Moulding shops that run 24-cavity moulds for small technical parts must trace every fault to its cavity. They need a take-out robot that reaches into the open mould from above, brings out the whole shot and drops each cavity's parts into a container of its own, on a rack beside the press. Full containers are changed while the press runs. The shop orders from a catalogue and fits the robot to a 100 t press it already has.

The maker builds machines from sheet metal and machined parts. Its mill takes 2,400 mm in one set-up, and there is money for small, simple tooling only.

| Need | Target or limit |
|---|---|
| Yearly volume | 200 |
| Works cost, rack included | €14,000 |
| Payload, gripper and parts | 5 kg |
| Cavities, centred on the press | 4 across at 50 mm, 6 high at 55 mm, on the moving half |
| Parts | up to 18 mm in any direction, 5 g |
| Each container | at least 1.5 l, base at most 1,750 mm above the floor |
| Press centre line to drop point | at least 1,300 mm |
| Full cycle / time in the mould | 7 s / 2.5 s |
| Fixed platen | 610 mm high, top 1,840 mm above the floor, four M16 threads at 270 × 250 mm |
| Second fixing on the press | two M8, 70 mm apart, 1,775 mm above the floor; 461 mm out and 405 mm toward the clamp from the M16 group |
| Room | 4,600 mm high, 2,100 mm out from the centre line, 2,500 mm along the press |
| Installed mass | 600 kg |
| Supply | 200 V single-phase, 2,200 W; air at 0.6 MPa |
| Life | 15,000 h |
| Press signals / stopping | EUROMAP 67 / IEC 60204-1 category 1 |
| Power or air lost | neither arm nor gripper drops |
| Cleanliness | no lubricant on parts |

---

**1. What 2.5 seconds in the mould demands**

The cups must reach the press's centre line, 305 mm below the platen's top. From the parked height that is a drop of 815 mm. I plan 0.7 s down, 0.3 s in, 0.2 s to pick, 0.3 s out and 0.7 s up: 2.2 s. With smooth motion the arm accelerates at 4.93 × 0.815 / 0.7² = 8.2 m/s². The sideways run of 1,453 mm in 1.5 s peaks at 1.52 m/s and 3.2 m/s².

Estimated moving masses, to be weighed: arm, wrist and tool 18 kg, kick carriage 19 kg, kick frame 61 kg. I add the 5 kg payload on top. The vertical axis then moves 23 kg, the kick (the axis along the press) 42 kg and the traverse 103 kg.

**2. Three straight axes over the press**

A swinging arm that covers 1,300 mm in a quarter turn needs a radius of 920 mm. It also turns the cavity grid and lands on one arc, so a second set of containers needs another axis. A six-axis robot needs six servos and reducers where three will do, and the cost aim rules it out. Straight axes keep the grid square to the rack.

| Axis | Stroke | Needed | Available, rated / peak |
|---|---|---|---|
| Traverse | 1,550 mm | 103 × 3.2 = 330 N | 448 / 1,344 N |
| Kick | 775 mm | 42 × 8.2 = 344 N, briefly | 253 / 759 N |
| Vertical | 900 mm | 23 × (9.8 + 8.2) = 414 N, briefly | 398 / 796 N |

Traverse and vertical have 750 W servos with 5:1 reducers; the kick has 400 W and 4:1. Over the planned cycle the root mean square is about 80 N for the kick and 240 N for the vertical axis, both within the rated force.

**3. A bridge from platen to floor**

The riser is a 180 mm square tube, 320 mm high over its flanges. It is separate from the bracket, so a press with a higher platen can take a shorter riser under the same beam. Bracket and beam are one S235 weldment, the beam a 180 × 180 × 6 tube. At 2,156 mm it fits the mill, so both rail seats are cut in one set-up.

As a pure cantilever, the moving mass at the drop point would load the platen joint with 103 × 9.81 × 1.45 = 1.5 kN m. A 60.3 mm post near that point takes most of it to the floor. In return, its foot must be set again whenever the press is levelled.

The kick frame overhangs the beam and tries to lift the rear rail. At rest the highest block load is about (42 × 1.15 + 61 × 0.48) × 9.81 / 0.116 / 2 + 250 = 3.5 kN. I choose size 25 blocks rated 36.8 kN in all four directions, so the pull-off side is as strong as the pressed side.

**4. Driving without an open gear over the parts**

A rack and pinion would need grease beside the mouldings. A toothed belt runs dry. The 40 mm traverse belt is clamped at both ends of the beam and rises round a pulley on the carriage. Steel strips along the beam's edges guard against grease from the rails.

**5. Two kick beams, with the arm between them**

One beam with the arm 117 mm to its side would carry 42 × 9.81 × 0.117 = 48 N m of steady twist. Two beams with rails 234 mm apart carry the arm midway. They are 6063 extrusions, to keep the overhang light. They share one section, turned end for end, so one die serves both.

**6. A single-stage arm, because the ceiling allows it**

A telescopic arm saves height but adds a rail and a belt. The single arm's cable chain tops out at 4.1 m under a 4.6 m ceiling, so the cheaper arm wins. It is a 70 mm square extrusion, 1,140 mm long, with 3 mm walls thickened to 7 mm for the rail's and the belt clamps' screws.

Its weak spot is the pair of guide blocks, only 94 mm apart. With the arm down, the kick's acceleration puts about (13 × 0.47 + 10 × 1.19) × 8.2 = 148 N m on them, or 1.6 kN each, and the arm itself bends. Settling before the pick must be tested.

**7. Flipping the tool with air**

The tool has two working positions, 90° apart. A fourth servo would buy angles that nobody needs. A 50 mm cylinder at 0.49 MPa gives 962 N, which holds the flipped tool with 21 N m. The payload hangs at the cup tips, 122 mm from the pivot, and the 5 kg of flap and tool at about 80 mm. Together they need (5 × 0.122 + 5 × 0.08) × 18 = 18 N m while the arm accelerates upward. Two adjustable shock absorbers set the end angles.

**8. Picking 24 parts in 0.2 s**

Each cavity has a 10 mm suction cup, in four circuits of six. Evacuating long hoses at each pick would take time, so the vacuum valves sit on the tool. Each circuit has a PVC tube on the arm that stays pumped down. A tube and its hoses hold 0.63 l against about 0.015 l in the cups and channels, so opening a valve costs about 2% of the vacuum. Four vacuum switches, one per circuit, confirm the pick.

**9. Forty-eight jugs in the space beside the press**

Two fields of 24 funnels lie 675 mm apart along the kick. One fills while the other's jugs are changed. The funnels repeat the cavity grid: 49 mm rims fit the 50 mm pitch. Their narrowest bore is 21.8 mm, for 18 mm parts.

Jugs of 2 l stand in two rows on three levels, which keeps the floor area small. The rack is bolted aluminium profile, which needs no welding fixture. It is screwed to the press so that it cannot shift: the tool passes its front rail with only 9 mm to spare.

**10. Cables and stopping**

Three chains carry the cables and air along the axes to the arm. A stop ramps the axes down within 0.25 s, then removes torque. The vertical drive could reach 3 m/s, but a stop from there would put 1.01 × (12 + 9.8) = 22 N m on the flipped wrist, just over the 21 N m that its cylinder holds. The controller therefore limits this axis to 2 m/s; the planned cycle peaks at 1.83 m/s. From that limit the descending arm needs 23 × (8 + 9.8) = 409 N, within its 796 N, and the wrist 1.01 × (8 + 9.8) = 18 N m. The vertical brake holds 2.4 × 5 / 0.02865 = 419 N against 226 N of weight. Check valves lock the wrist cylinder if air is lost.

**Making 200 a year**

- Riser, bracket and beam: laser-cut plate and sawn tube, welded. The beam weldment is stress-relieved before its seats are milled.
- Carriage plates: 6061, laser-cut, bored and tapped. Wrist parts: milled 6061, with a steel clevis.
- Kick beams and arm: extruded, sawn and drilled in jigs; the kick beams' rail seats are milled.
- Hood and valve cover: vacuum-formed ABS with 3° draft. Rubber pads at the screws take up forming tolerance.
- Funnels: 9,600 a year justify a PP mould. The ABS beam cap has a plain two-plate aluminium mould.
- Sheet parts: laser-cut, and bent where needed.
- Bought: servos, reducers, guides, belts, chains, cylinder, valves, cups, jugs, and the controls except the interlock board.

**Assembly and service**

1. Bolt riser and bracket to the platen; set the post.
2. Fit rails, control box, traverse carriage, kick frame and traverse chain, then the two axes' drives and belts.
3. Fit the upright and its drive, slide in the arm and clamp its belt.
4. Add wrist, tool, tubes, the other two chains, valves, covers and cables.
5. Build the rack, screw it to the press, teach the positions and put up the fence.

The tool comes off with four M6 screws, a plug and four hoses. Unequal dowel positions prevent reversed fitting. Jack screws tension the belts.

**Check against the brief**

| Target | Verdict |
|---|---|
| 200 a year | Processes chosen for it; milling and welding hours per robot still to be worked out |
| €14,000 | Not costed: parts and labour must be priced before release; served by three servos, the air flip, the single-stage arm and the profile rack |
| 5 kg payload | Met by calculation for the drives; the wrist's margin, 21 against 18 N m before hose drag, and the arm's settling to be tested |
| Cavity grid | Met: 4 cups across at 50 mm, 6 high at 55 mm, lowered to the press's centre line |
| Part size and mass | Bore met; sliding in the flattest hoses to be tested |
| Containers | Met: 2 l, highest base 1,571 mm |
| Drop distance | Met: 1,453 mm to the middle of the funnels, 1,378 mm to the nearest |
| Cycle | Planned 6.2 s and 2.2 s; settling to be tested |
| Both press fixings | Met: four M16 at 270 × 250 mm; two M8 70 mm apart, 1,775 mm up, 461 mm out and 405 mm toward the clamp |
| Room | Met: 4.1 m high, 1,887 mm out, about 2,205 mm along |
| Mass | Met by estimate: 465 kg; to be weighed |
| Supply | Servos 1,900 W and 24 V supply 120 W; total draw to be tested. Air met: regulated to 0.49 MPa |
| 15,000 h | To be tested; reducer output bearings are rated for 20,000 h |
| EUROMAP 67, category 1 stop | Provided; stopping to be tested |
| No drop | Arm met by calculation at rest; its slip while the brake closes, and the locked wrist, to be tested |
| No lubricant on parts | To be tested: kick and arm rails have only their blocks' seals |

One risk remains over the rack. The vertical stroke is long enough for the mould, so only the controller stops the tool at the funnels. A wrong taught height would drive it into them, and a sideways error of more than 9 mm would drive the lowered tool into the front rail. The model's switches prevent neither: the arm's shows only that it is raised, and the traverse's lets errors of about 25 mm pass. Before release, a switch for the arm's lowest height over the rack and a finer one for the traverse's place there must be added to stop the arm first. Jugs are changed right beside it, so hands must be kept out and broken pieces in. Two 5 mm plates close the ends of the deck, where gaps of 124 and 336 mm would let a hand up under the tool. Above the deck, a fence of 3 mm aluminium sheet runs along the front and both ends, its edges bent except at the robot's end. The top rail alone, at 2,260 mm, would be 440 mm too low: with the tool moving right behind it, ISO 13857 leads to a height of 2,700 mm, and the fence has it. At the robot's end it stops just under the bracket and beam, which close the rest but for one slot: between the beam's side and the front sheet, 22 mm stay open from 2,482 mm up. A flat hand fits through, and the tool comes within about 130 mm of it, so before release a strip on the sheet must narrow the slot to 8 mm. The model that follows does not have this strip yet. Plates and fence weigh about 25 kg and add to the works cost. Toward the press the rack stays open for the tool; whether a hand can reach round the fence there depends on the press's own guards, and has to be checked on site; any way in must be closed before the robot runs.

design.py (build123d, millimetres) builds the pieces and their assembly, and ends with product, the parts list, where each made piece names the folder of its shop programs. Its other words: bodies: what moves as one, the first standing still; joins: how the copies of a body hold; joints: a tree, each at 0 in the pose drawn; stops: copies that meet at the end of a range; loops: pins that close a linkage; couples: gears, screws, belts and cables; followers: pushed along until they touch; cables: drawn only; order: each copy with the way it comes from, and how far; show: about six seconds of the product at work; stands: false if it is held, hung or bolted down; mounted: what a wall, door or bench holds; part_of: the larger machine; yearly: how many are made in a year; spec: the ratings, loads, sizes and flows of such a product; drives: what moves each axis; tools: tool points with their payload. Part 1 of 7:

FILE: design.py
"""Top-entry take-out robot for an injection moulding machine, with its riser, end post and cavity-separating rack."""

import math
from collections import defaultdict, namedtuple
from contextlib import contextmanager
from itertools import accumulate

from build123d import *


X, Y, Z = Vector(1, 0, 0), Vector(0, 1, 0), Vector(0, 0, 1)
BOTH = (-1, 1)
CUT = Mode.SUBTRACT

# Metric screws: pitch, clearance hole, cap head, button head, hexagon socket
PITCH = {3: 0.5, 4: 0.7, 5: 0.8, 6: 1, 8: 1.25, 10: 1.5, 12: 1.75, 16: 2}
CLEAR = {3: 3.4, 4: 4.5, 5: 5.5, 6: 6.6, 8: 9, 10: 11, 12: 13.5, 16: 17.5}
CAP_HEAD = {3: 5.5, 4: 7, 5: 8.5, 6: 10, 8: 13, 10: 16, 12: 18, 16: 24}
BUTTON_HEAD = {3: 5.7, 4: 7.6, 5: 9.5, 6: 10.5, 8: 14}
SOCKET = {3: 2.5, 4: 3, 5: 4, 6: 5, 8: 6, 10: 8, 12: 10, 16: 14}
CLINCH = {3: (4.2, 6.3, 1.5), 4: (5.4, 7.9, 2), 5: (6.4, 8.7, 2)}  # self-clinching nuts: hole, body, height
LEAD_IN, DOWEL_GRIP = 0.5, 0.03  # a dowel's seat is reamed that much under size

# Axes: where they stand, and their ranges from there
TRAVERSE_X, TRAVERSE_RANGE = 1823, (-1500, 50)
KICK_Y, KICK_RANGE = 1035, (-750, 25)
ARM_Z, VERTICAL_RANGE = -163, (-870, 30)  # the whole stroke is for the mould; over the rack the controller ends it at the funnels
PIVOT_Y, PIVOT_Z, WRIST_RANGE = 38, -196, (0, 90)  # flipped, the cups face the mould's moving half

# Riser, from the top of the fixed platen
PLATEN_Z, RISER_X, RISER_HEIGHT = 1840, 370, 320  # platen height
PLATEN_SIZE = 610  # a 100 t press; the stroke reaches the middle of a platen of up to 700
AT_MOULD = RISER_X - TRAVERSE_X  # the traverse, with the arm over the press's centre line
FLANGE_T, FLANGE_STOCK, WEB_T = 18, 2, 10  # the flanges are cut from 20 mm plate, and faced after welding
RISER_FOOT = (340, 330)
PLATEN_BOLTS = [(i * 135, j * 125) for i in BOTH for j in BOTH]  # 4 x M16 into the platen
GUSSET_X, GUSSET_FLARE, GUSSET_HEIGHT = 60, 55, 235
KNEE_REACH, KNEE_DROP = 150, 90

# Bracket, from its mounting face
BRACKET_Z = PLATEN_Z + RISER_HEIGHT
BRACKET_HEIGHT, BRACKET_WIDTH = 330, 150
FOOT_X, FOOT_WIDTH = (100, 510), 230
FOOT_BOLTS = [(x, s * y) for x, y in ((120, 30), (200, 99), (420, 99), (485, 30)) for s in BOTH]
# Tooling holes, by which the flanges are held for facing
RISER_TOOLING, FOOT_TOOLING = [(x, s * 145) for x in (-95, 95) for s in BOTH], [(x, s * 99) for x in (250, 370) for s in BOTH]
CHEEK_X, CHEEK_HEEL, CHEEK_KNEE, CHEEK_TIP_Z = (60, 1380), 135, (480, 104), 243
CHEEK_TOP = BRACKET_HEIGHT - WEB_T
WALLS_X, RIBS_X = (160, 440), (668, 990, 1310)
TIE_MOUNT_AT, TIE_MOUNT, TIE_MOUNT_PITCH = (516, 274), (64, 20, 8), 46

# Traverse beam, from the middle of its top at the control box's face
BEAM_SIZE, BEAM_WALL, BEAM_CORNER, BEAM_X = 180, 6, 12, (-20, 2130)
BEAM_TOP = BRACKET_Z + BRACKET_HEIGHT + BEAM_SIZE
SEAT_X, SEAT_Y, SEAT_T = (5, 2105), (42, 87), 10
SEAT_MIDDLE, SEAT_LENGTH = sum(SEAT_X) / 2, SEAT_X[1] - SEAT_X[0]
TRAVERSE_GAUGE, SHOULDER_HEIGHT = 58, 3  # each rail is pushed against a milled datum shoulder
STRIP_Y, STRIP_T, STRIP_HEIGHT = (72, 104), 1.5, 23
STRIP_SCREWS = [(x, 79) for x in range(-1000, 1001, 400)]
CAP_PROUD, CAP_PLUG, CAP_WALL = 12, 32, 3
CAP_SCREW_BACK, CAP_SCREW_Z = 22, 52
SPARE_SIDE_HOLES, SPARE_FLOOR_HOLES = [(2040, -63), (2040, -136)], [(1638, -46), (1638, 46)]
SHELF_X, SHELF_Y, SHELF_Z, SHELF_T, SHELF_LIP = (1005, 1950), -297, -159, 4, 45
SHELF_SCREWS = [(x, SHELF_Z + 28) for x in range(1040, 1921, 220)]
AMPLIFIER_AT, AMPLIFIER_PITCH = (1835, -160), 70
SPARE_PLUG_AT, SPARE_PLUG_WAY, SPARE_PLUG = (2030, -156, -182), X.rotate(Axis.Y, 30), (18, 42)
DOGS, DOG_Z, DOG_SIZE, DOG_PITCH, DOG_SINK = [(1960, -1), (247, 1)], -35, (50, 12, 24), 30, 5  # x and side of the release zone and the mould zone
SWITCH_LENGTH, SWITCH_GAP = 55, 2  # half the switches' range; it is set on their threads
LOOM_AT, LOOM_D, TIES_X, TIE_T, TIE_EYE = (-118, -182), 53, (640, 850), 1.5, 38
HANGER_T, HANGER_PAD_T = 10, 12
HANGER_BOLTS = [(x, z) for x in (20, 68) for z in (-150, -70)]

# Post
POST_X, POST_D, POST_WALL = 2188, 60.3, 3.6
CHANNEL_X, CHANNEL_WIDTH, CHANNEL_LEG, CHANNEL_WALL = (1975, 2257), 150, 65, 6
CHANNEL_BOLTS = [(x, s * 45) for x in (2000, 2075) for s in BOTH]
SOCKET_FLANGE_D, SOCKET_FLANGE_T, SOCKET_D, SOCKET_HEIGHT, SOCKET_CIRCLE, SOCKET_SET_Z = 124, 10, 78, 58, 100, 38

# Levelling feet: what they carry stands lift above the floor, and their studs reach that far into it
Foot = namedtuple("Foot", "screw d height lift reach")
POST_FOOT, RACK_FOOT, SOLE_T = Foot(16, 100, 22, 65, 35), Foot(8, 40, 12, 38, 17), 15

# Profile rail guides. The traverse's blocks are pulled off their rail as well as pressed onto it: sizes as THK SHS25LV,
# 36.8 kN in all four directions. The others are as THK SSR20XW
Guide = namedtuple("Guide", "rail_w rail_h sink screw width height length under holes")
GUIDE_25 = Guide(23, 20, 9, 6, 48, 36, 109, 5.8, (50, 35))
GUIDE_20 = Guide(20, 15.5, 8.5, 5, 42, 28, 66, 6, (32, 32))
RAIL_PITCH = 60
TRAVERSE_RAIL, KICK_RAIL, ARM_RAIL = 2080, 1060, 1120  # the blocks stay on them with a buffer squeezed flat

# Planetary reducers with output bearings for belt pull (radial: N in the middle of the shaft, for 20,000 h), and the servo flanges that they take
Gear = namedtuple("Gear", "size length flange pilot nose collar circle screw shaft out key centre radial motor_pilot motor_circle motor_screw motor_shaft motor_out")
GEAR_80 = Gear(80, 93, 80, 70, 17.5, 19, 85, 6, 22, 56, 6, 8, 4000, 70, 90, 5, 19, 35)
GEAR_60 = Gear(60, 71, 70, 52, 5, 8, 62, 5, 16, 36, 5, 5, 1550, 50, 70, 4, 14, 30)
PILOT_LENGTH, MOTOR_FLANGE, GEAR_FLANGE = 3, 8, 14
TRAVERSE_MOTOR, KICK_MOTOR, VERTICAL_MOTOR = 112, 105, 140
TRAVERSE_RATIO, KICK_RATIO, VERTICAL_RATIO = 5, 4, 5

# HTD 5M belts, pulleys and rollers
TOOTH_PITCH, TOOTH_HEIGHT, BELT_BACK, GROOVE_W, GROOVE_DEPTH, CORD_OFFSET = 5, 2, 1.6, 3, 2.2, 0.57
WIDE_BELT, NARROW_BELT = 40, 25
TRAVERSE_TEETH, KICK_TEETH, VERTICAL_TEETH = 32, 24, 36
TRAVERSE_PULLEY, KICK_PULLEY, VERTICAL_PULLEY = 42, 35, 38
ROLLER_D, ROLLER_LIP, WIDE_ROLLER, NARROW_ROLLER = 40, 3, 48, 32  # plain rollers run on a belt's back only
IDLER_TEETH, IDLER_SHOULDER, SMALL_FLANGE_D = KICK_TEETH, 32, 43
BEARING_BORE, BEARING_D, BEARING_W, BEARING_INNER = 15, 28, 7, 19.2  # 6902
BEARING_SEAT = BEARING_D - 0.02  # N7
SPACER_D, AXLE_HEAD, WASHER_T, SHORT_RING, LONG_RING = 19, 4, 3, 4, 9
WIDE_AXLE, NARROW_AXLE = 63, 55
GRIP, PRESSER_T = 50, 6

# Elastomer buffers that take an overrun at full speed
Buffer = namedtuple("Buffer", "d length base tip screw stud stroke joules")
LARGE_BUFFER = Buffer(43, 38, 36, 24, 8, 12, 18, 165)
MEDIUM_BUFFER = Buffer(40, 35, 32, 22, 8, 12, 16, 130)
SMALL_BUFFER = Buffer(34, 30, 28, 20, 6, 10, 14, 87)

# Traverse belt and stops on the beam
TRAVERSE_BELT_X, TRAVERSE_BELT_Z = (90, 2040), 30
ANCHOR_TAIL, ANCHOR_TAIL_T, JACK_Z = 30, 14, 7
ANCHOR_BOLTS = [((GRIP + ANCHOR_TAIL) / 2, s * 18) for s in BOTH]
STOP_GAP, STOP_SIZE, STOP_WALL, STOP_FOOT_T = 8, (50, 72, 74), 26, 24
STOP_BOLTS_X, STOP_BOLT_Y = (13, 38), 24
ANCHORS_X = (TRAVERSE_BELT_X[0] + GRIP / 2, TRAVERSE_BELT_X[1] - GRIP / 2)
STOP_OFFSET = GRIP / 2 + ANCHOR_TAIL + STOP_GAP

# Traverse carriage and kick frame, from the underside of the kick beams over the traverse beam
SADDLE_X, SADDLE_HALF, SADDLE_T = (-228, 162), 150, 20
FRAME_Z = BEAM_TOP + SEAT_T + GUIDE_25.height + SADDLE_T
STOP_BUFFER_Z = FRAME_Z - BEAM_TOP - SADDLE_T / 2
TRAVERSE_BLOCKS = [(i * 120, j * TRAVERSE_GAUGE) for i in BOTH for j in BOTH]
SADDLE_WINDOW = ((-73, 73), (-56, 34))
DRIVE_PLATE_T, TRAVERSE_AXIS_Z, TRAVERSE_ROLLER_X = 12, 72, 47
DRIVE_FACE_Y = -WIDE_ROLLER / 2 - SHORT_RING
TRAVERSE_ROLLER_Z = BEAM_TOP + TRAVERSE_BELT_Z + ROLLER_D / 2 - FRAME_Z
DRIVE_FOOT, DRIVE_FOOT_SCREWS_X, DRIVE_FOOT_BOLT_X = (184, 25, 25), (-68, 0, 68), 83
DRIVE_FOOT_Y = DRIVE_FACE_Y - DRIVE_PLATE_T - DRIVE_FOOT[1] / 2
APRON_X, APRON_DROP, APRON_T, APRON_SCREWS_X = (-228, 185), 130, 3, (-195, -80, 35, 150)
LEDGE, LEDGE_OVERHANG, STILE_SCREW_PITCH = 18, 6, 70
COUPLER_AT, COUPLER, COUPLER_PLUGS, COUPLER_HOLES, PLUG_TAIL = (-130, -37), (70, 34, 8), ((-16, 9), (17, -7)), ((-28, -10), (28, 10)), 22
LEAD_EYES, LEAD_LIFT = (((41, -28), 0), ((-42, -28), 0), ((-30, -90), 90)), 13  # place, and the way that the lead runs
ZONE_SWITCHES = [(x - TRAVERSE_X - at, BEAM_TOP + DOG_Z - FRAME_Z) for (x, _), at in zip(DOGS, (0, AT_MOULD))]
SWITCH_TAB_SCREWS = [(ZONE_SWITCHES[1][0] + x, -SADDLE_T / 2) for x in (-40, 40)]
FRAME_Y, FRAME_HALF, FRAME_HEIGHT = (-374, 1325), 182, 155
FRAME_INNER, FRAME_SOLE, FRAME_CHINE, FRAME_STEP, LEDGE_Z = 95, 149, 66, 142, 70
FRAME_WALL, FRAME_PAD, FRAME_FLOOR = 4, 8, 7
FRAME_SLOTS_Z, FRAME_PORT = (92, 134), (173, 113)
CROWN_X = (FRAME_HALF + FRAME_STEP) / 2
NUT_BAR_X, NUT_BAR = 122, (40, 290, 10)
FRAME_BOLTS, FRAME_DOWEL_Y, FRAME_DOWEL_SINK = [(i * 11, j * 128) for i in BOTH for j in BOTH], 102, 14
END_PLATE_T, END_PLATE_LIP, END_LIP_SCREW = 3, 30, (135, 17)
SIDE_PLATE_Y, SIDE_PLATE_Z, SIDE_PLATE_T, SIDE_PLATE_SCREWS_Y = (-272, -184), (101, 155), 2, (-263, -193)
DECK_T, DECK_INSET = 8, 8
HOOD_X, HOOD_Y, HOOD_SIZE, HOOD_CORNER, HOOD_CROWN = -47, -162, (458, 292, 228), 48, 45
HOOD_SCREWS, HOOD_SCREW_Z, HOOD_CLIP_WIDTH, HOOD_CLIP_LEG = (-91, 91), 24, 24, 26
DECK_SCREWS = [(i * CROWN_X, HOOD_Y + y) for i in BOTH for y in (-55, 30, 62)]
CLIP_SCREWS = [(HOOD_X + i * (CROWN_X - HOOD_X), HOOD_Y + y) for i in BOTH for y in HOOD_SCREWS]
COVER_WALL, COVER_DRAFT, RIM_GAP, SHEET_T = 2.5, 3, 1, 2
COVER_PLAY, COVER_PAD_T = 0.8, 1  # a pad under each screw takes up the forming tolerance
HOOD_PORT, HOOD_PORT_WAY, NOTCH = Vector(197, 142, 20), Y.rotate(Axis.Z, -20), 25  # cable way
KICK_GAUGE, KICK_RAIL_Y = 117, 728
KICK_SHOULDER_X = KICK_GAUGE + GUIDE_20.rail_w / 2
KICK_BELT_X, KICK_AXIS_Y, IDLER_Y = -115, -110, 1290
KICK_BELT_Z = FRAME_HEIGHT - SHORT_RING - NARROW_ROLLER / 2
IDLER_PLATE_Y, IDLER_PLATE_T, IDLER_BOLTS_Y = (-55, 22), 20, (-38, 4)
LUG_Y, LUG_SIZE, LUG_PITCH = 1217, (36, 16, 20), 20
KICK_STOPS_Y, KICK_STOP, KICK_STOP_PITCH = (174, 1311), (30, 22, 52), 18
KICK_STOP_X, KICK_STOP_TOE, KICK_STOP_TOE_T = KICK_SHOULDER_X - KICK_STOP[0] / 2, 39, 12
CHAIN_PLATE_X, CHAIN_PLATE_HALF, CHAIN_PLATE_T, CHAIN_WINDOW = (-FRAME_SOLE, 30), 58, 5, ((-92, -28), (-44, 44))

# Kick carriage, from the arm's middle at the height of the frame's underside
CARRIAGE_Z, CARRIAGE_T, CARRIAGE_HALF, CARRIAGE_Y = LEDGE_Z + GUIDE_20.height, 15, 140, (-60, 200)
CARRIAGE_TOP = CARRIAGE_Z + CARRIAGE_T
THROAT_X, THROAT_Y, BELT_NOTCH_X, BELT_NOTCH_Y, BRIDGE_HALF, BRIDGE_Y = (-79, 93), 140, (16, 56), 168, 86, 228
KICK_BLOCKS = [(s * KICK_GAUGE, y) for y in (-25, 135) for s in BOTH]
KICK_CLAMP_Y, KICK_CLAMP, KICK_CLAMP_PITCH, JAW_T = 55, (16, 84, 44), 68, 10
ARM_SIZE = 70
UPRIGHT_X, UPRIGHT_T = ARM_SIZE / 2 + GUIDE_20.height, 15
UPRIGHT_BACK = UPRIGHT_X + UPRIGHT_T
ARM_BLOCKS_Z, VERTICAL_ROLLERS_Z, DEFLECTOR_AT, VERTICAL_AXIS = (-60, 34), (-44, 8), (118, -2), (160, 277)
ARM_ANCHOR_T = 12
VERTICAL_BELT_X = UPRIGHT_X - LONG_RING - NARROW_ROLLER / 2
VERTICAL_BELT_Y = ARM_SIZE / 2 + ARM_ANCHOR_T + BELT_BACK
VERTICAL_ROLLERS = [(VERTICAL_BELT_Y + ROLLER_D / 2, z) for z in VERTICAL_ROLLERS_Z] + [DEFLECTOR_AT]
KNEE_Y, KNEE_SIZE, KNEE_T = 82, (60, 100, 62), 15
KNEE_DOWEL_SINK = 10
KNEE_HOLES, KNEE_DOWELS = [(u, s * 22) for s in BOTH for u in (32, 50)], [(40, s * 40) for s in BOTH]  # in each leg: from the corner, and along it
BRACE_Y, BRACE_SIZE, BRACE_T, BRACE_HOLES = 200, (140, 110), 15, (25, 90)
ARM_SWITCH, ARM_STOPS_Z = (29, -24), (-94, 68)  # the arm's buffers meet the strikers on these edges of the upright 2 mm past the stroke
STRIKER_X, STRIKER_Y, STRIKER_T, STRIKER_SCREWS_Y = (56, 88), (-28, 21), 6, (-22, -11)
PILLARS, PILLAR_D, PILLAR_LENGTH = [(y, z) for y in (38, 82) for z in (250, 450)], 14, 46
VALVE_COVER_AT, VALVE_COVER, VALVE_COVER_CORNER, VALVE_COVER_CROWN = (52, 350), (116, 262, 92), 30, 26
VALVE_COVER_SCREWS, VALVE_COVER_SCREW_Z = [(-1, -85), (-1, 0), (-1, 85), (1, -10), (1, 85)], 14
VALVES_Z, TERMINAL_Z, VALVE_WINDOW_Z, VALVE_WINDOW, VALVE_PORT = -45, 62, 15, (82, 26), (31, 38)
MAST_X, MAST_Z, MAST_T, MAST_SCREWS_Z = (-75, UPRIGHT_BACK), (405, 640), 6, (418, 447, 476)
EJECTOR_AT = (0, 470)
CHAIN_ANGLE_T, CHAIN_ANGLE_WIDTH, CHAIN_ANGLE_LEG, CHAIN_ANGLE_SCREWS = 3, 46, 36, [(-12, 25), (12, 25)]

# Arm, from its lower end
ARM_LENGTH, ARM_WALL, ARM_PAD, ARM_PORT = 1140, 3, 7, 27
ARM_PORTS_Z, ARM_PORT_D = (170, 1065), 25  # cable ways
ARM_PLATE_T, ARM_PLATE_EAR, ARM_BUFFER, ARM_DOG_Z = 20, 88, (72, 4), 128
BUFFER_SEAT_X, BUFFER_SINK = (ARM_BUFFER[0] - MEDIUM_BUFFER.d / 2, ARM_PLATE_EAR), 4  # a step in each end plate's ear
ARM_ANCHORS_Z, ARM_ANCHOR_BOLTS_X, HANGER_DOWEL_PITCH = (26, 1106), (-14, 7), 32
TUBES_X, TUBE_Y, TUBE_Z, TUBE_D, TUBE_WALL = (-60, -20, 20, 60), -60, (107, 958), 26.7, 2.9  # 3/4 inch PVC pipe
COUPLING_D, COUPLING_LENGTH, COUPLING_SOCKET = 33, 45, 25
BARB_D, BARB_LENGTH, BARB_ROOT, HOSE_D = 16, 26, COUPLING_LENGTH - COUPLING_SOCKET, 20  # hose 15 x 20
BRANCH_D, BRANCH_LENGTH, HORN_Z, HORN_LENGTH, HORN_ANGLE, HORN_TURN = 22, 56, 38, 72, 55, -110
TUBE_CLAMP_T, TUBE_CLAMP_HALF, STRAP_T, STRAP_SCREWS_X = 8, 77, 5, (-40, 40)
TUBE_CLAMPS_Z = (TUBE_Z[0] + COUPLING_SOCKET, TUBE_Z[1] - COUPLING_SOCKET - TUBE_CLAMP_T)
HEAD_HALF, HEAD_Y, HEAD_Z, HEAD_TAIL_Y, HEAD_TAIL_Z, HEAD_SCREWS_Y = 71, (-88, -14), (1102, 1172), (-52, -32), 1035, (-37, -22)
HEAD_NOTCH_Z = ARM_LENGTH + BUFFER_SINK  # clears the buffer, and the upper striker at the end of the stroke

# Wrist; lever, flange and tool from the pivot
CHEEK_INNER, CHEEK_T, CHEEK_SCREW_PITCH, WRIST_SINK = 18, 10, 46, 6.5
FORK_HEAD_T, FORK_RIB, FORK_BORE = 10, 14, 30
TAIL_FACE, LEG_FACE = 6, 22  # one of these faces of the lever meets a shock absorber at each end of the flip
DAMPERS = [(-46, TAIL_FACE), (26, LEG_FACE)]
DAMPER_D, DAMPER_LENGTH, DAMPER_STROKE, DAMPER_ROD_D, DAMPER_NOSE = 12, 50, 8, 6, 8
DAMPER_BAR, DAMPER_BAR_PITCH = (18, 24), 13
CYLINDER_Y, CYLINDER_SIZE, CYLINDER_LENGTH, CYLINDER_HOLES, CYLINDER_BORE, ROD_D = 14, 64, 85.5, 50, 50, 20  # sizes as SMC CDQ2B50-45
CYLINDER_STROKE, CYLINDER_CAP, PISTON_T, PORTS_Z, ROD_THREAD = 45, 8, 24, (-11, -76), 10
CRANK, LINK_LENGTH, LINK_WIDTH, LINK_T, PIN_D, BUSH_D = 20, 40, 16, 10, 8, 10
CLEVIS_Z = PIVOT_Z + CRANK + math.sqrt(LINK_LENGTH**2 - (PIVOT_Y - CRANK - CYLINDER_Y) ** 2)
CLEVIS_REACH, CLEVIS_WIDTH, CLEVIS_EYE, CLEVIS_THROAT = 20, 20, 9, 10
PIN_HEAD, CLIP_GROOVE, CLIP_D, CLIP_T, CLIP_GAP = (11, 2), 6, 12, 0.7, 5.3  # DIN 6799 size 6
LEVER_WIDTH, LEVER_DROP, LEVER_SCREW_PITCH, LINK_SLOT, LINK_SLOT_FLOOR = 34, 38, (22, 28), 11, 10.5
WRIST_FLANGE, WRIST_FLANGE_T, TOOL_BOLT = (80, 80), 10, 30  # tool face: 4 x M6 at 60
TOOL_DOWELS, TOOL_DOWEL_HOLE = [(0, -24), (0, 30)], 6.1  # unequal, so that the tool goes on one way only
CARRIER_HALF, CARRIER_Y, CARRIER_TAIL, CARRIER_T, CARRIER_CORNER = 125, (-140, 170), (58, 243), 6, 35
CARRIER_WINDOW_W, CARRIER_WINDOWS_Y = 112, ((-122, -52), (48, 150))
TIER_GAP, TOOL_PILLARS = 32, [(s * 95, y) for s in BOTH for y in (-120, 125)]
LID_Z = -CARRIER_T - TIER_GAP
TOOL_HALF, TOOL_LID_HALF, TOOL_Y, TOOL_LID_T, TOOL_T, TOOL_CORNER, KEY_HOLE = CARRIER_HALF, 105, (-200, 145), 4, 8, 22, 13
CUPS_X, CUPS_Y, CUP_D, CUP_HEIGHT = (-75, -25, 25, 75), tuple(range(-165, 111, 55)), 10, 24  # 24 cavities
CHANNEL_W, CHANNEL_DEPTH = 14, 3
GASKET_SEAT, GASKET_DEPTH, GASKET_T = 28, 1.6, 2  # the lid squeezes the gaskets by 20%
INLETS, SENSE_PORTS = ([(s * CUPS_X[-1], y) for s in BOTH for y in rows] for rows in ((-70, 55), (-125, 110)))
TOOL_VALVE, TOOL_VALVE_COIL, HOSE_PORT_OFFSET, HOSE_TAIL_HEX, TOOL_HOSE_D = (24, 52, 20), (20, 24, 18), 28, 6, 22  # hose 16 x 22
STEM_D, STEM_LENGTH = 10, 96
TOOL_SCREWS = [(s * 95, y) for s in BOTH for y in (-182, -48, 15, 80)] + [(0, y) for y in (-186, -110, -27, 55, 131)]
JUNCTION_AT, JUNCTION, JUNCTION_HOLES, JUNCTION_WINDOW = (93, 220), (62, 44, 36), [(s * 24, -s * 15) for s in BOTH], (38, 20)
TOOL_SOCKET_AT, TOOL_SOCKET, TOOL_SOCKET_HOLES = (100, -14), (38, 46, 40), [(0, s * 15) for s in BOTH]

# Energy chains: least is the tightest radius that the links allow, radius the one they are laid at;
# reach is from the fixed end's first pin to the moving end's last, along the run
Chain = namedtuple("Chain", "name pitch height width least radius links resting reach")
CHAIN_SIDE, CHAIN_PIN, CHAIN_PLAY, CHAIN_FOOT = 3, 12, 0.2, 60
TRAVERSE_CHAIN, TRAVERSE_CHAIN_AT = Chain("Traverse chain", 56, 40, 96, 90, 90, 23, 1, 750), (1045, -237)
KICK_CHAIN, KICK_CHAIN_Y = Chain("Kick chain", 55, 32, 40, 105, 105, 29, 14, 1131), 16
VERTICAL_CHAIN, VERTICAL_CHAIN_Z = Chain("Vertical chain", 80, 40, 140, 160, 195, 17, 1, 364), 580
MAST_Y = HEAD_Y[0] + VERTICAL_CHAIN.height + 2 * VERTICAL_CHAIN.radius

# Control box, from the middle of the lower edge of its face
BOX_DEPTH, BOX_HALF, BOX_HEIGHT, BOX_Z, BOX_LIP = 320, 218, 353, 2315, 24
BOX_Y = -BEAM_SIZE / 2 - HANGER_T - BOX_HALF
BOX_SCREW_Z, BOX_SCREWS_Y, BOX_SCREWS_X = 14, (-100, 100), (-270, -50)
CONNECTOR_PLATE_AT, CONNECTOR_PLATE, CONNECTOR_SCREWS = (-180, 113), (54, 160), [(i * 21, j * 73) for i in BOTH for j in BOTH]
ROUND_SOCKETS, ROUND_SOCKET_D, PRESS_SOCKET_AT, PRESS_SOCKET = (52, 14), 20, -36, (22, 50)
ENTRY_AT, ENTRY, PENDANT_AT, PENDANT, GROMMET_AT, GROMMET_D = (-7, 42), (64, 24), (151, 130), 36, (176, 50), 26
SNAP_DEPTH = 10
FAN_AT, FAN_SIZE, FAN_PITCH, FILTER_SIZE = (-245, 125), 92, 82.5, 116
PANEL_X, PANEL_HALF, PANEL_T, PANEL_LIP, PANEL_SCREWS = -60, 200, 4, 32, [(-42, y) for y in (-150, 0, 150)]
PANEL_WINDOW = ((-190, 190), (26, 58))
EARTH_SCREWS, DOOR_STUD, SHELL_STUD, STUD_LENGTH = [(109, 42), (91, 42)], (160, 70), (-200, 42), 12
UPPER_ROW, LOWER_ROW, EAR = 258, 116, 12
BOARD_AT, BOARD, BOARD_T, BOARD_HOLES, BOARD_LIFT = (-128, 116), (130, 112), 1.6, [(i * 60, j * 45) for i in BOTH for j in BOTH], 10
SUPPLY_HEADER, SWITCH_HEADER, CONTROLLER_HEADER, PRESS_HEADER = (-49, 43), (-43, -43), (-58, 0), (58, 0)  # their middles on the board
MAIN_SWITCH_AT, MAIN_SWITCH, MAIN_SWITCH_PITCH, MAIN_SWITCH_SHAFT, HANDLE_D, HANDLE_T = (-195, 135), (44, 44, 50), 32, 6, 60, 4
REGULATOR_AT, REGULATOR_PITCH, AIR_PORT = (262, 205), 64, (45, -34, 35)
DUMP_VALVE_X, DUMP_VALVE, DUMP_VALVE_PITCH = 70, (36, 40, 52), 54

# Bought units: width, height, depth. Each is drawn as a plain case with two screw ears and one terminal strip
UNITS = {
    "Servo amplifier 750 W": (70, 144, 170),
    "Servo amplifier 400 W": (55, 144, 135),
    "Power supply": (50, 125, 115),
    "Motion controller": (40, 144, 120),
    "Braking resistor": (40, 140, 22),
    "Circuit breaker": (36, 84, 70),
    "Mains filter": (55, 84, 45),
    "Contactor": (45, 76, 80),
    "Safety relay": (45, 88, 110),
    "Valve manifold": (80, 66, 55),
    "Remote terminal": (80, 36, 35),
    "Vacuum ejector": (120, 70, 44),
    "Sensor amplifier": (30, AMPLIFIER_PITCH - EAR, 18),
    "Button box": (50, 290, 50),
}
PANEL_UNITS = [
    ("Servo amplifier 750 W", 158, UPPER_ROW),
    ("Servo amplifier 750 W", 80, UPPER_ROW),
    ("Servo amplifier 400 W", 10, UPPER_ROW),
    ("Power supply", -55, UPPER_ROW),
    ("Motion controller", -110, UPPER_ROW),
    ("Braking resistor", -172, UPPER_ROW),
    ("Circuit breaker", 175, LOWER_ROW),
    ("Mains filter", 122, LOWER_ROW),
    ("Contactor", 65, LOWER_ROW),
    ("Contactor", 15, LOWER_ROW),
    ("Safety relay", -34, LOWER_ROW),
]

# Rack: centre lines of its 40 x 40 slot 8 profiles
PROFILE, SLOT_W, SLOT_LIP, PROFILE_CORE, END_THREAD = 40, 8.2, 4.3, 6.8, 24
RACK_FRONT, RACK_MIDDLE, RACK_BEARER, RACK_BACK, RACK_REAR = 1977, 1705, 1640, 1485, 831
RACK_Y, RACK_TOP, RACK_DECK = (79, 1599), 2240, 1995
RACK_CENTRE, RACK_SPAN = sum(RACK_Y) / 2, RACK_Y[1] - RACK_Y[0] - PROFILE
STUB_Y, STUB_Z, GUARD_BAR_Z, JOINER_T = 405, 1775, 1778, 4
GUARD_HOLES_Y, GUARD_HOLE_PITCH = (116, 395, 523, 981, 1114, 1408), 16
DECK_SHEET_T, DECK_SHEET_SCREWS_Y = 1.5, (-660, -220, 220, 660)
STUB_FOOT, STUB_SINK, STUB_BOLTS = (40, 96, 15), 9, [(0, -35), (0, 35)]  # 2 x M8 into the moulding machine
FOOT_RAIL_Z = 150
DECK_END_INSET = 30
FENCE_TOP, FENCE_T, FENCE_GAP, FENCE_FLANGE, FENCE_PLAY = 2700, 3, 10, 30, 8  # the gap clears the joiner plates' screws, the play the robot's beam
FENCE_WIDTH, FENCE_PITCH, FENCE_SCREW_X = 392, 394, 50
SHELVES_Z, JUG_SHELF_W, JUG_SHELF_T, JUG_SHELF_SCREWS = (1571, 1331, 1091), 176, 4, (-590, -290, 290, 590)
JUG, JUG_NECK_D, JUG_NECK_LENGTH, JUG_INSET = (128, 136, 125), 38, 28, 90
JUG_CAP_D, JUG_CAP_LENGTH, JUG_CAP_T = 42, 22, 2
SLANT_NECK_WAY = Z.rotate(Axis.Y, -45)  # on the lower shelves the necks lean toward the aisle
JUG_MOUTH, SLANT_JUG_MOUTH = Z * (JUG[2] + JUG_NECK_LENGTH), Vector(-62, 0, 152)
JUGS_Y = [s * y for s in BOTH for y in range(215, 666, 150)]
CORNER_JUG = (RACK_BACK, JUGS_Y[-1], SHELVES_Z[0])  # its hose has the least fall, so its neck leans along the row toward the funnels
SHELF_BRACKETS_Y, SHELF_BRACKET_T = (135, 730), 12  # at both ends of each row of jugs
SHELF_BRACKET_REACH, SHELF_BRACKET_Z, SHELF_BRACKET_SLANT, JUG_BAR = 98, (-20, 10), 35, (30, 5)  # from the middle of the rail's underside
HOSE_BAR_Z, HOSE_STRAP_RISE, HOSE_STRAP_EAR, HOSE_STRAP_W = 1404, 23, 26, 20
CHUTES, CHUTE_D, CHUTE_WALL, CHUTE_END_Z = ((1895, 828), (1787, 768)), 110, 2.2, 400  # they end over a bin
CHUTE_COLLAR, SHELF_NOTCH = (120, 25), (-24, 270)
RELEASE_KICKS, MANIFOLD_T, DROP_HOSE_D, DROP_HOSE_BORE = (-650, 25), 5, 29, 25
MANIFOLDS_Y = [KICK_Y + PIVOT_Y + kick for kick in RELEASE_KICKS]
FUNNEL_D, FUNNEL_SEAT, FUNNEL_WALL, FUNNEL_CONE, FUNNEL_LENGTH, FUNNEL_BEAD, FUNNEL_BARB, SNAP_ROOM = 49, 44, 1.5, 24, 44, 0.4, 0.75, 0.3
MANIFOLD_SCREWS = [(x - TRAVERSE_X, y) for x in (RACK_BEARER, RACK_FRONT) for y in (CUPS_Y[0], CUPS_Y[-1])]

STEEL, SHEET_STEEL, SHAFT_STEEL, STAINLESS = "mild steel S235", "steel DC01", "steel C45", "stainless steel 304"
ALLOY, EXTRUSION, SHEET_ALLOY = "aluminium 6061-T6", "aluminium 6063-T6", "aluminium 5052-H32"
WHITE, PALE, BLUE, GREY = "#eef0f4 paint", "#d5dae2 paint", "#1f4fd0 paint", "#8d8a88 paint"
SILVER, DARK, BLACK = "aluminium", "black anodised aluminium", "black plastic"


# ---------------------------------------------------------------- features


def on(at, normal=Z, across=None):
    """A place whose z is the normal and whose x is across."""
    return Plane(origin=at, x_dir=across, z_dir=normal).location


def about(size):
    return -size / 2, size / 2


def oblong(pitches, u=0, v=0):
    return [(u + i * pitches[0] / 2, v + j * pitches[1] / 2) for i in BOTH for j in BOTH]


def square(pitch, u=0, v=0):
    return oblong((pitch, pitch), u, v)


def bolt_circle(d, u=0, v=0):
    return square(d / math.sqrt(2), u, v)


def at_x(x, points):
    return [(x, y, z) for y, z in points]


def at_y(y, points):
    return [(x, y, z) for x, z in points]


def at_z(z, points):
    return [(x, y, z) for x, y in points]


def facing_y(y):
    """The x-z sketch plane at y; it extrudes toward -y."""
    return Plane.XZ.offset(-y)


def rectangle(u, v, r=0):
    return [(u[0], v[0], r), (u[1], v[0], r), (u[1], v[1], r), (u[0], v[1], r)]


def block(x, y, z, mode=Mode.ADD):
    with Locations((sum(x) / 2, sum(y) / 2, sum(z) / 2)):
        Box(abs(x[1] - x[0]), abs(y[1] - y[0]), abs(z[1] - z[0]), mode=mode)


def prism(plane, corners, length, mode=Mode.ADD):
    """Extrudes a polygon; a corner's third number is its radius."""
    with BuildSketch(plane) as outline:
        Polygon(*[c[:2] for c in corners], align=None)
        for c in corners:
            if len(c) > 2 and c[2]:
                fillet(outline.vertices().sort_by_distance((c[0], c[1], 0))[0], c[2])
    extrude(outline.sketch, length, dir=plane.z_dir, mode=mode)


def turned(profile, mode=Mode.ADD):
    """Revolves a profile of (diameter, z) about z."""
    with BuildSketch(Plane.XZ) as half:
        Polygon(*[(d / 2, z) for d, z in profile], align=None)
    revolve(half.sketch, Axis.Z, mode=mode)


def rods(points, way, d, length, mode=Mode.ADD):
    with Locations(*[on(p, way) for p in points]):
        Cylinder(d / 2, length, align=(Align.CENTER, Align.CENTER, Align.MIN), mode=mode)


def holes(points, way, d, depth):
    rods(points, way, d, depth, CUT)


def blind_taps(points, way, size, depth):
    holes(points, way, size, depth)
    holes(points, way, round(size - PITCH[size], 1), depth + 3 * PITCH[size])


def counterbores(points, way, size, through, sink):
    holes(points, way, CLEAR[size], through)
    holes(points, way, CAP_HEAD[size] + 1, sink)


def seats(points, way, d, depth):
    """Reamed or bored seats with a lead-in."""
    holes(points, way, d, depth)
    with Locations(*[on(p, way) for p in points]):
        Cone(d / 2 + LEAD_IN, d / 2, LEAD_IN, align=(Align.CENTER, Align.CENTER, Align.MIN), mode=CUT)


def slots(plane, points, length, width, depth, angle=0, mode=CUT):
    with BuildSketch(plane) as cut:
        with Locations(*points):
            SlotOverall(length, width, rotation=angle)
    extrude(cut.sketch, depth, dir=plane.z_dir, mode=mode)


def fold(at, outward, upward, length, height, t, angle=90):
    """A bend of inside radius t and its leg. at: the middle of the bend's start on the inside face; height: over the outside face."""
    turn = math.radians(angle)
    along = Vector(math.cos(turn), math.sin(turn)) * (height - 2 * t)

    def arc(r):
        return [Vector(r * math.sin(a), t - r * math.cos(a)) for a in (0, turn / 2, turn)]

    inner, outer = arc(t), arc(2 * t)
    with BuildSketch(Plane(origin=at, x_dir=outward, z_dir=outward.cross(upward))) as section:
        with BuildLine():
            ThreePointArc(*inner)
            Polyline(inner[2], inner[2] + along, outer[2] + along, outer[2])
            ThreePointArc(*outer)
            Line(outer[0], inner[0])
        make_face()
    extrude(section.sketch, length / 2, both=True)


def tooth_places(length):
    return [(k + 0.5) * TOOTH_PITCH - length / 2 for k in range(round(length / TOOTH_PITCH))]


def belt_grooves(top, y):
    """HTD 5M grooves along y in the face at z = top."""
    with BuildSketch(facing_y(y[1])) as grooves:
        with Locations(*[(x, top) for x in tooth_places(GRIP)]):
            SlotOverall(2 * GROOVE_DEPTH, GROOVE_W, rotation=90)
    extrude(grooves.sketch, y[1] - y[0], dir=-Y, mode=CUT)


def clamp_screws(belt):
    return [(i * 15, j * (belt / 2 + 4)) for i in BOTH for j in BOTH]


def clamp_width(belt):
    return belt + 18


def threads(points, way, size, depth, male=False, pitch=None):
    return [{"male": male, "d": size, "pitch": pitch or PITCH[size], "from": list(p), "to": list(Vector(p) + way * depth)} for p in points]


PIECES = {}
ORIGIN = [(0, 0, 0)]


def made(name, material, finish, **more):
    PIECES[name] = {"folder": name.lower().replace(" ", "_"), "material": material, "finish": finish, **more}
    return lambda function: function


def bought(name, sold_as, material, finish, grams, **more):
    PIECES[name] = {"bought": sold_as, "material": material, "finish": finish, "grams": grams, **more}
    return lambda function: function


# ---------------------------------------------------------------- standard parts


def hexagon(across, height, z=0):
    with BuildSketch(Plane.XY.offset(z)) as flats:
        RegularPolygon(across / 2, 6, major_radius=False)
    extrude(flats.sketch, height)


def hexagon_socket(across, top, depth):
    with BuildSketch(Plane.XY.offset(top)) as socket:
        RegularPolygon(across / 2, 6, major_radius=False)
    extrude(socket.sketch, -depth, mode=CUT)


def make_cap_screw(size, length):
    with BuildPart() as p:
        rods(ORIGIN, -Z, size, length)
        rods(ORIGIN, Z, CAP_HEAD[size], size)
        hexagon_socket(SOCKET[size], size, 0.55 * size)
    return p.part


def make_button_screw(size, length):
    head, height = BUTTON_HEAD[size], 0.55 * size
    with BuildPart() as p:
        turned([(0, -length), (size, -length), (size, 0), (head, 0), (head, 0.15 * height), (0.85 * head, 0.55 * height), (0.45 * head, height), (0, height)])
        hexagon_socket(0.62 * size, height, 0.6 * height)
    return p.part


def make_set_screw(size, length):
    with BuildPart() as p:
        rods(ORIGIN, -Z, size, length)
        hexagon_socket(size / 2, 0, 0.4 * length)
    return p.part


def make_dowel(size, length):
    with BuildPart() as p:
        rods(ORIGIN, Z, size, length)
        chamfer(p.edges().filter_by(GeomType.CIRCLE), 0.6)
    return p.part


def diamond_pin(size, length, shank):
    """Above its round shank it bears across y only, so the distance to the round dowel that lies along x may stray."""
    land, r = size / 6, size / 2
    with BuildPart() as p:
        rods(ORIGIN, Z, size, length)
        chamfer(p.edges().filter_by(GeomType.CIRCLE), 0.6)
        turned([(size - 1, shank), (2 * size, shank), (2 * size, length), (size - 0.02, length), (size - 0.02, shank + 1), (size - 1, shank + 1)], CUT)
        for s in BOTH:
            prism(Plane.XY.offset(shank), [(s * land, r), (s * 0.7 * r, 0), (s * land, -r), (s * size, -r), (s * size, r)], length, CUT)
    return p.part


for pin_size, pin_grams in (("6x16", 3), ("8x18", 6), ("8x20", 7)):
    bought(f"Diamond pin {pin_size}", f"diamond dowel pin {pin_size}, hardened and ground, shank m6, head f7", "tool steel O1", "steel", pin_grams)


def ring(bore, d, length):
    with BuildPart() as p:
        rods(ORIGIN, Z, d, length)
        holes(ORIGIN, Z, bore, length)
    return p.part


PIECES["Lock nut"] = {"bought": "ISO4032 M6"}
PIECES["Earth nut"] = {"bought": "ISO4032 M4"}
PIECES["Earth stud"] = {"bought": f"STUD M4x{STUD_LENGTH}"}
PIECES.update({f"Clinch nut M{size}": {"bought": f"CLINCH M{size}"} for size in CLINCH})
PIECES["Bearing inner ring"] = {"bought": "BEARING 6902"}
PIECES["Bearing outer ring"] = {"bought": "BEARING 6902"}


def hexagon_nut(size, across, height):
    with BuildPart() as p:
        with BuildSketch():
            RegularPolygon(across / 2, 6, major_radius=False)
            Circle(size / 2, mode=CUT)
        extrude(amount=height)
    return p.part


def make_lock_nut():
    return hexagon_nut(6, 10, 5.2)


def make_earth_nut():
    return hexagon_nut(4, 7, 3.2)


def make_earth_stud():
    with BuildPart() as p:
        rods(ORIGIN, Z, 4, STUD_LENGTH)
    return p.part


def make_clinch_nut(size):
    shank, body, height = CLINCH[size]
    with BuildPart() as p:
        turned([(size, -0.9), (shank, -0.9), (shank, 0), (body, 0), (body, height), (size, height)])
    return p.part


def make_bearing_inner_ring():
    return ring(BEARING_BORE, BEARING_INNER, BEARING_W)


def make_bearing_outer_ring():
    return ring(BEARING_INNER + 0.1, BEARING_D, BEARING_W)


def elastomer_buffer(size):
    with BuildPart() as p:
        turned([(0, -size.stud), (size.screw, -size.stud), (size.screw, 0), (size.base, 0), (size.d, size.length / 4), (size.d, size.length / 2),
            (size.tip, size.length), (0, size.length)])
    return p.part


for buffer_name, size, buffer_grams in (("Traverse buffer", LARGE_BUFFER, 50), ("Arm buffer", MEDIUM_BUFFER, 40), ("Buffer", SMALL_BUFFER, 25)):
    bought(buffer_name, f"elastomer profile buffer {size.d} x {size.length} with M{size.screw} stud, {size.joules} J in {size.stroke} mm", "TPU", "black rubber",
        buffer_grams, threads=threads(ORIGIN, -Z, size.screw, size.stud, True))


def proximity_switch(nose):
    with BuildPart() as p:
        rods([(0, 0, -nose)], Z, 12, SWITCH_LENGTH)
        with BuildSketch():
            RegularPolygon(8.5, 6, major_radius=False)
        extrude(amount=4)
    return p.part


PROXIMITY = "inductive proximity switch M12x1, 24 V, range 4 mm, with lock nut"
ZONE_NOSE = SADDLE_HALF + APRON_T - BEAM_SIZE / 2 - DOG_SIZE[2] - SWITCH_GAP
ARM_NOSE = UPRIGHT_BACK - ARM_SIZE / 2 - DOG_SIZE[2] - SWITCH_GAP


@bought("Zone switch", PROXIMITY, "brass C360", "chrome", 30, threads=threads(ORIGIN, -Z, 12, ZONE_NOSE, True, 1))
def make_zone_switch():
    return proximity_switch(ZONE_NOSE)


@bought("Arm switch", PROXIMITY, "brass C360", "chrome", 30, threads=threads(ORIGIN, -Z, 12, ARM_NOSE, True, 1))
def make_arm_switch():
    return proximity_switch(ARM_NOSE)


def ears(name, u=0, v=0):
    return [(u, v + s * (UNITS[name][1] + EAR) / 2) for s in BOTH]


def make_unit(name):
    """A bought unit on its mounting face: a 3 mm base with two ears, its case, and the terminal strip on its front."""
    width, height, depth = UNITS[name]
    with BuildPart() as p:
        block(about(width), about(height + 2 * EAR), (0, 3))
        prism(Plane.XY, rectangle(about(width), about(height), 2), depth - 6)
        block(about(width / 2), about(height - 12), (depth - 6, depth))
        holes(at_z(0, ears(name)), Z, CLEAR[4], 3)
    return p.part


# ---------------------------------------------------------------- guides


def rail_holes(length):
    count = int((length - 40) // RAIL_PITCH) + 1
    return [(k - (count - 1) / 2) * RAIL_PITCH for k in range(count)]


def rail_section(guide, play=0):
    half, top = guide.rail_w / 2 + play, guide.rail_h
    side = [(half, 0), (half, top - 11), (half - 3, top - 8.5), (half - 3, top - 6.5), (half, top - 4), (half, top + play)]
    return side + [(-y, z) for y, z in reversed(side)]


def guide_rail(guide, length):
    with BuildPart() as p:
        prism(Plane.YZ.offset(-length / 2), rail_section(guide), length)
        counterbores([(x, 0, guide.rail_h) for x in rail_holes(length)], -Z, guide.screw, guide.rail_h, guide.sink)
    return p.part


def guide_block(guide):
    """Ball block with its end wipers and grease nipple; z = 0 is the rail's seat."""
    with BuildPart() as p:
        block(about(guide.length - 20), about(guide.width), (guide.under, guide.height))
        block(about(guide.length), about(guide.width - 2), (guide.under, guide.height - 1))
        rods([(guide.length / 2, guide.width / 2 - 6, guide.height - 6)], X, 6, 5)
        prism(Plane.YZ.offset(-guide.length), rail_section(guide, 0.04), 2 * guide.length, CUT)
        holes(at_z(guide.height, oblong(guide.holes)), -Z, guide.screw, 9)
    return p.part


for axis_name, size, guide, length, rail_grams, block_grams in (("Traverse", "25, long four-way type", GUIDE_25, TRAVERSE_RAIL, 6650, 700),
    ("Kick", "20", GUIDE_20, KICK_RAIL, 2230, 250), ("Arm", "20", GUIDE_20, ARM_RAIL, 2350, 250)):
    sold_as = f"linear ball guide size {size}, rail {length} with two sealed blocks"
    bought(f"{axis_name} rail", sold_as, "bearing steel 100Cr6", "steel", rail_grams)
    bought(f"{axis_name} block", sold_as, "bearing steel 100Cr6", "blackened steel", block_grams,
        threads=threads(at_z(guide.height, oblong(guide.holes)), -Z, guide.screw, 9))


# ---------------------------------------------------------------- servo drives


def servo_stator(gear, length):
    """Flange at z = 0; the winding, brake and encoder lie below it, their two sockets toward +y."""
    half, relief = gear.size / 2, gear.motor_circle / math.sqrt(8) - gear.motor_screw - 1
    with BuildPart() as p:
        prism(Plane.XY.offset(28 - length), rectangle(about(gear.size), about(gear.size), 6), length - 28)
        for i, j in square(2):
            block((i * relief, i * half), (j * relief, j * half), (-length, -MOTOR_FLANGE), CUT)
        turned([(0, -length), (gear.size - 12, -length), (gear.size - 4, 4 - length), (gear.size - 4, 28 - length), (0, 28 - length)])
        rods(ORIGIN, Z, gear.motor_pilot, PILOT_LENGTH)
        block((-10, 10), (half - 6, half + 12), (6 - length, 24 - length))
        block((-12, 12), (half - 6, half + 12), (36 - length, 58 - length))
        holes(at_z(0, bolt_circle(gear.motor_circle)), -Z, CLEAR[gear.motor_screw], MOTOR_FLANGE)
        holes([(0, 0, PILOT_LENGTH)], -Z, gear.motor_shaft + 0.1, length - 8)
        holes([(0, 0, -15)], -Z, half + 1, 55)
    return p.part


def servo_rotor(gear, length):
    with BuildPart() as p:
        rods([(0, 0, gear.motor_out)], -Z, gear.motor_shaft, gear.motor_out + length - 14)
        chamfer(p.edges().filter_by(GeomType.CIRCLE), LEAD_IN)
        rods([(0, 0, -15.05)], -Z, gear.size / 2, 54.9)
    return p.part


def reducer_case(gear):
    """Output face at z = 0, the motor's adapter at the far end."""
    adapter = 0.35 * gear.size
    with BuildPart() as p:
        rods(ORIGIN, -Z, gear.size - 1, gear.length - adapter)
        prism(Plane.XY.offset(-gear.length), rectangle(about(gear.size), about(gear.size), 6), adapter)
        prism(Plane.XY.offset(-GEAR_FLANGE), rectangle(about(gear.flange), about(gear.flange), 16), GEAR_FLANGE)
        rods(ORIGIN, Z, gear.pilot - 0.03, gear.nose)
        holes([(0, 0, gear.nose)], -Z, gear.shaft + 5.1, gear.length + gear.nose)
        holes([(0, 0, -14)], -Z, gear.pilot + 0.1, 20)
        holes([(0, 0, -34)], -Z, gear.size / 2 + 0.1, gear.length - 42)
        holes([(0, 0, -gear.length)], Z, gear.motor_pilot + 0.05, PILOT_LENGTH + 0.5)
        holes(at_z(0, bolt_circle(gear.circle)), -Z, gear.screw, 12)
        holes(at_z(-gear.length, bolt_circle(gear.motor_circle)), Z, gear.motor_screw, 12)
    return p.part


def reducer_output(gear):
    """Planet carrier with its shaft, DIN 6885 key and tapped centre."""
    with BuildPart() as p:
        rods(ORIGIN, Z, gear.shaft, gear.out)
        chamfer(p.edges().sort_by(Axis.Z)[-1], LEAD_IN)
        rods([(0, 0, gear.collar)], -Z, gear.shaft + 5, gear.collar + 16)
        rods([(0, 0, -14.05)], -Z, gear.pilot, 19.9)
        block((0, gear.shaft / 2 + 0.4 * gear.key), about(gear.key - 0.02), (gear.collar + 3, gear.out - 3))
        holes([(0, 0, gear.out)], -Z, gear.centre, 18)
    return p.part


def reducer_input(gear):
    """Sun gear with the slit hub that clamps the motor's shaft."""
    with BuildPart() as p:
        rods([(0, 0, -34.05)], -Z, gear.size / 2, gear.length - 42.1)
        holes([(0, 0, -gear.length)], Z, gear.motor_shaft, gear.motor_out + 1)
        block((0, gear.size), about(1.5), (-gear.length, 22 - gear.length), CUT)
    return p.part

for axis_name, gear, ratio, motor, motor_grams, gear_grams in (
    ("Traverse", GEAR_80, TRAVERSE_RATIO, "AC servo motor 200 V 750 W 2.4 N m with 17-bit absolute encoder", 2300, 3300),
    ("Kick", GEAR_60, KICK_RATIO, "AC servo motor 200 V 400 W 1.27 N m with 17-bit absolute encoder", 1200, 1600),
    ("Vertical", GEAR_80, VERTICAL_RATIO, "AC servo motor 200 V 750 W 2.4 N m with 24 V spring brake of 2.4 N m and 17-bit absolute encoder", 3000, 3300),
):
    sold_as = f"planetary reducer size {gear.size}, {ratio}:1, output bearings for {gear.radial} N radial, lip-sealed, with clamp hub"
    flange_threads = threads(at_z(0, bolt_circle(gear.circle)), -Z, gear.screw, 12) + threads(at_z(-gear.length, bolt_circle(gear.motor_circle)), Z,
        gear.motor_screw, 12)
    bought(f"{axis_name} motor", motor, "aluminium A380", "#26262a paint", 0.7 * motor_grams)
    bought(f"{axis_name} rotor", motor, SHAFT_STEEL, "steel", 0.3 * motor_grams)
    bought(f"{axis_name} reducer", sold_as, SHAFT_STEEL, "blackened steel", 0.6 * gear_grams, threads=flange_threads)
    bought(f"{axis_name} reducer output", sold_as, SHAFT_STEEL, "steel", 0.3 * gear_grams, threads=threads([(0, 0, gear.out)], -Z, gear.centre, 18))
    bought(f"{axis_name} reducer input", sold_as, SHAFT_STEEL, "steel", 0.1 * gear_grams)


# ---------------------------------------------------------------- pulleys, rollers and belts


def pulley_d(teeth):
    return round(teeth * TOOTH_PITCH / math.pi - 2 * CORD_OFFSET, 1)


def keyway_reach(gear):
    return gear.shaft / 2 + 0.4 * gear.key + 0.4


def pulley_bar(teeth, length):
    with BuildSketch() as toothed:
        Circle(pulley_d(teeth) / 2)
        with PolarLocations(pulley_d(teeth) / 2, teeth):
            SlotOverall(2 * GROOVE_DEPTH, GROOVE_W, mode=CUT)
    extrude(toothed.sketch, length)


def pulley(teeth, length, gear):
    """Cut from HTD 5M pulley bar; bore H7 with a DIN 6885 keyway."""
    with BuildPart() as p:
        pulley_bar(teeth, length)
        seats(ORIGIN, Z, gear.shaft, length)
        block((0, keyway_reach(gear)), about(gear.key), (0, length), CUT)
    return p.part


@made("Traverse pulley", EXTRUSION, SILVER)
def make_traverse_pulley():
    return pulley(TRAVERSE_TEETH, TRAVERSE_PULLEY, GEAR_80)


@made("Kick pulley", EXTRUSION, SILVER)
def make_kick_pulley():
    return pulley(KICK_TEETH, KICK_PULLEY, GEAR_60)


@made("Vertical pulley", EXTRUSION, SILVER)
def make_vertical_pulley():
    return pulley(VERTICAL_TEETH, VERTICAL_PULLEY, GEAR_80)


@made("Large pulley flange", STAINLESS, STAINLESS)
def make_large_pulley_flange():
    return ring(CLEAR[GEAR_80.centre], 60, WASHER_T)


@made("Small pulley flange", STAINLESS, STAINLESS)
def make_small_pulley_flange():
    return ring(CLEAR[GEAR_60.centre], SMALL_FLANGE_D, WASHER_T)


def roller(d, length):
    """Flanged roller with a bearing seat in each end."""
    lip, mouth, waist = d + 2 * ROLLER_LIP, BEARING_SEAT + 2 * LEAD_IN, BEARING_D - 3
    half = [(waist, BEARING_W), (BEARING_SEAT, BEARING_W), (BEARING_SEAT, LEAD_IN), (mouth, 0), (lip, 0), (lip, ROLLER_LIP), (d, ROLLER_LIP)]
    with BuildPart() as p:
        turned(half + [(dia, length - z) for dia, z in reversed(half)])
    return p.part


@made("Traverse roller", ALLOY, SILVER)
def make_traverse_roller():
    return roller(ROLLER_D, WIDE_ROLLER)


@made("Vertical roller", ALLOY, SILVER)
def make_vertical_roller():
    return roller(ROLLER_D, NARROW_ROLLER)


@made("Toothed idler", EXTRUSION, SILVER)
def make_toothed_idler():
    """Turns a belt on its toothed side. Each end has a bearing seat, and a shoulder for a flange."""
    with BuildPart() as p:
        pulley_bar(IDLER_TEETH, NARROW_ROLLER)
        for z, way in ((0, Z), (NARROW_ROLLER, -Z)):
            shoulder = z + way.Z * ROLLER_LIP
            turned([(IDLER_SHOULDER, z), (SMALL_FLANGE_D, z), (SMALL_FLANGE_D, shoulder), (IDLER_SHOULDER, shoulder)], CUT)
            seats([(0, 0, z)], way, BEARING_SEAT, BEARING_W)
        holes(ORIGIN, Z, BEARING_D - 3, NARROW_ROLLER)
    return p.part


@made("Idler flange", STAINLESS, STAINLESS)
def make_idler_flange():
    """Bonded on with retaining compound."""
    return ring(IDLER_SHOULDER + 0.2, SMALL_FLANGE_D, ROLLER_LIP)


def axle(length):
    """Headed axle, 0.01 under the bearings' bore; an M8 screw in its tip draws the inner rings and spacers tight."""
    d = BEARING_BORE - 0.01
    with BuildPart() as p:
        turned([(0, -AXLE_HEAD), (SPACER_D - 2 * LEAD_IN, -AXLE_HEAD), (SPACER_D, LEAD_IN - AXLE_HEAD), (SPACER_D, 0), (d, 0), (d, length - LEAD_IN),
            (d - 2 * LEAD_IN, length), (0, length)])
        blind_taps([(0, 0, length)], -Z, 8, 15)
    return p.part


@made("Wide axle", SHAFT_STEEL, "blackened steel")
def make_wide_axle():
    return axle(WIDE_AXLE)


@made("Narrow axle", SHAFT_STEEL, "blackened steel")
def make_narrow_axle():
    return axle(NARROW_AXLE)


def spacer(length):
    return ring(BEARING_BORE + 0.2, SPACER_D, length)


@made("Wide spacer", SHAFT_STEEL, "blackened steel")
def make_wide_spacer():
    return spacer(WIDE_ROLLER - 2 * BEARING_W)


@made("Narrow spacer", SHAFT_STEEL, "blackened steel")
def make_narrow_spacer():
    return spacer(NARROW_ROLLER - 2 * BEARING_W)


@made("Short ring", SHAFT_STEEL, "blackened steel")
def make_short_ring():
    return spacer(SHORT_RING)


@made("Long ring", SHAFT_STEEL, "blackened steel")
def make_long_ring():
    return spacer(LONG_RING)


@made("Axle washer", STAINLESS, STAINLESS)
def make_axle_washer():
    return ring(CLEAR[8], SPACER_D, WASHER_T)


def presser(belt):
    with BuildPart() as p:
        prism(Plane.XY, rectangle(about(GRIP), about(clamp_width(belt)), 2), PRESSER_T)
        holes(at_z(0, clamp_screws(belt)), Z, CLEAR[5], PRESSER_T)
    return p.part


@made("Wide clamp plate", ALLOY, SILVER)
def make_wide_clamp_plate():
    return presser(WIDE_BELT)


@made("Narrow clamp plate", ALLOY, SILVER)
def make_narrow_clamp_plate():
    return presser(NARROW_BELT)


# An open belt is drawn in two parts, its straight run and the bight that travels along it; teeth are left off where a belt bends
def belt_run(length, width):
    """Along x, its back at z = 0 and its teeth below."""
    flank = [(-1.45, 0), (-0.7, TOOTH_HEIGHT), (0.7, TOOTH_HEIGHT), (1.45, 0)]
    teeth = [(x + u, -BELT_BACK - v) for x in tooth_places(length) for u, v in flank]
    with BuildPart() as p:
        prism(facing_y(width / 2), [(-length / 2, 0), (-length / 2, -BELT_BACK), *teeth, (length / 2, -BELT_BACK), (length / 2, 0)], width)
    return p.part
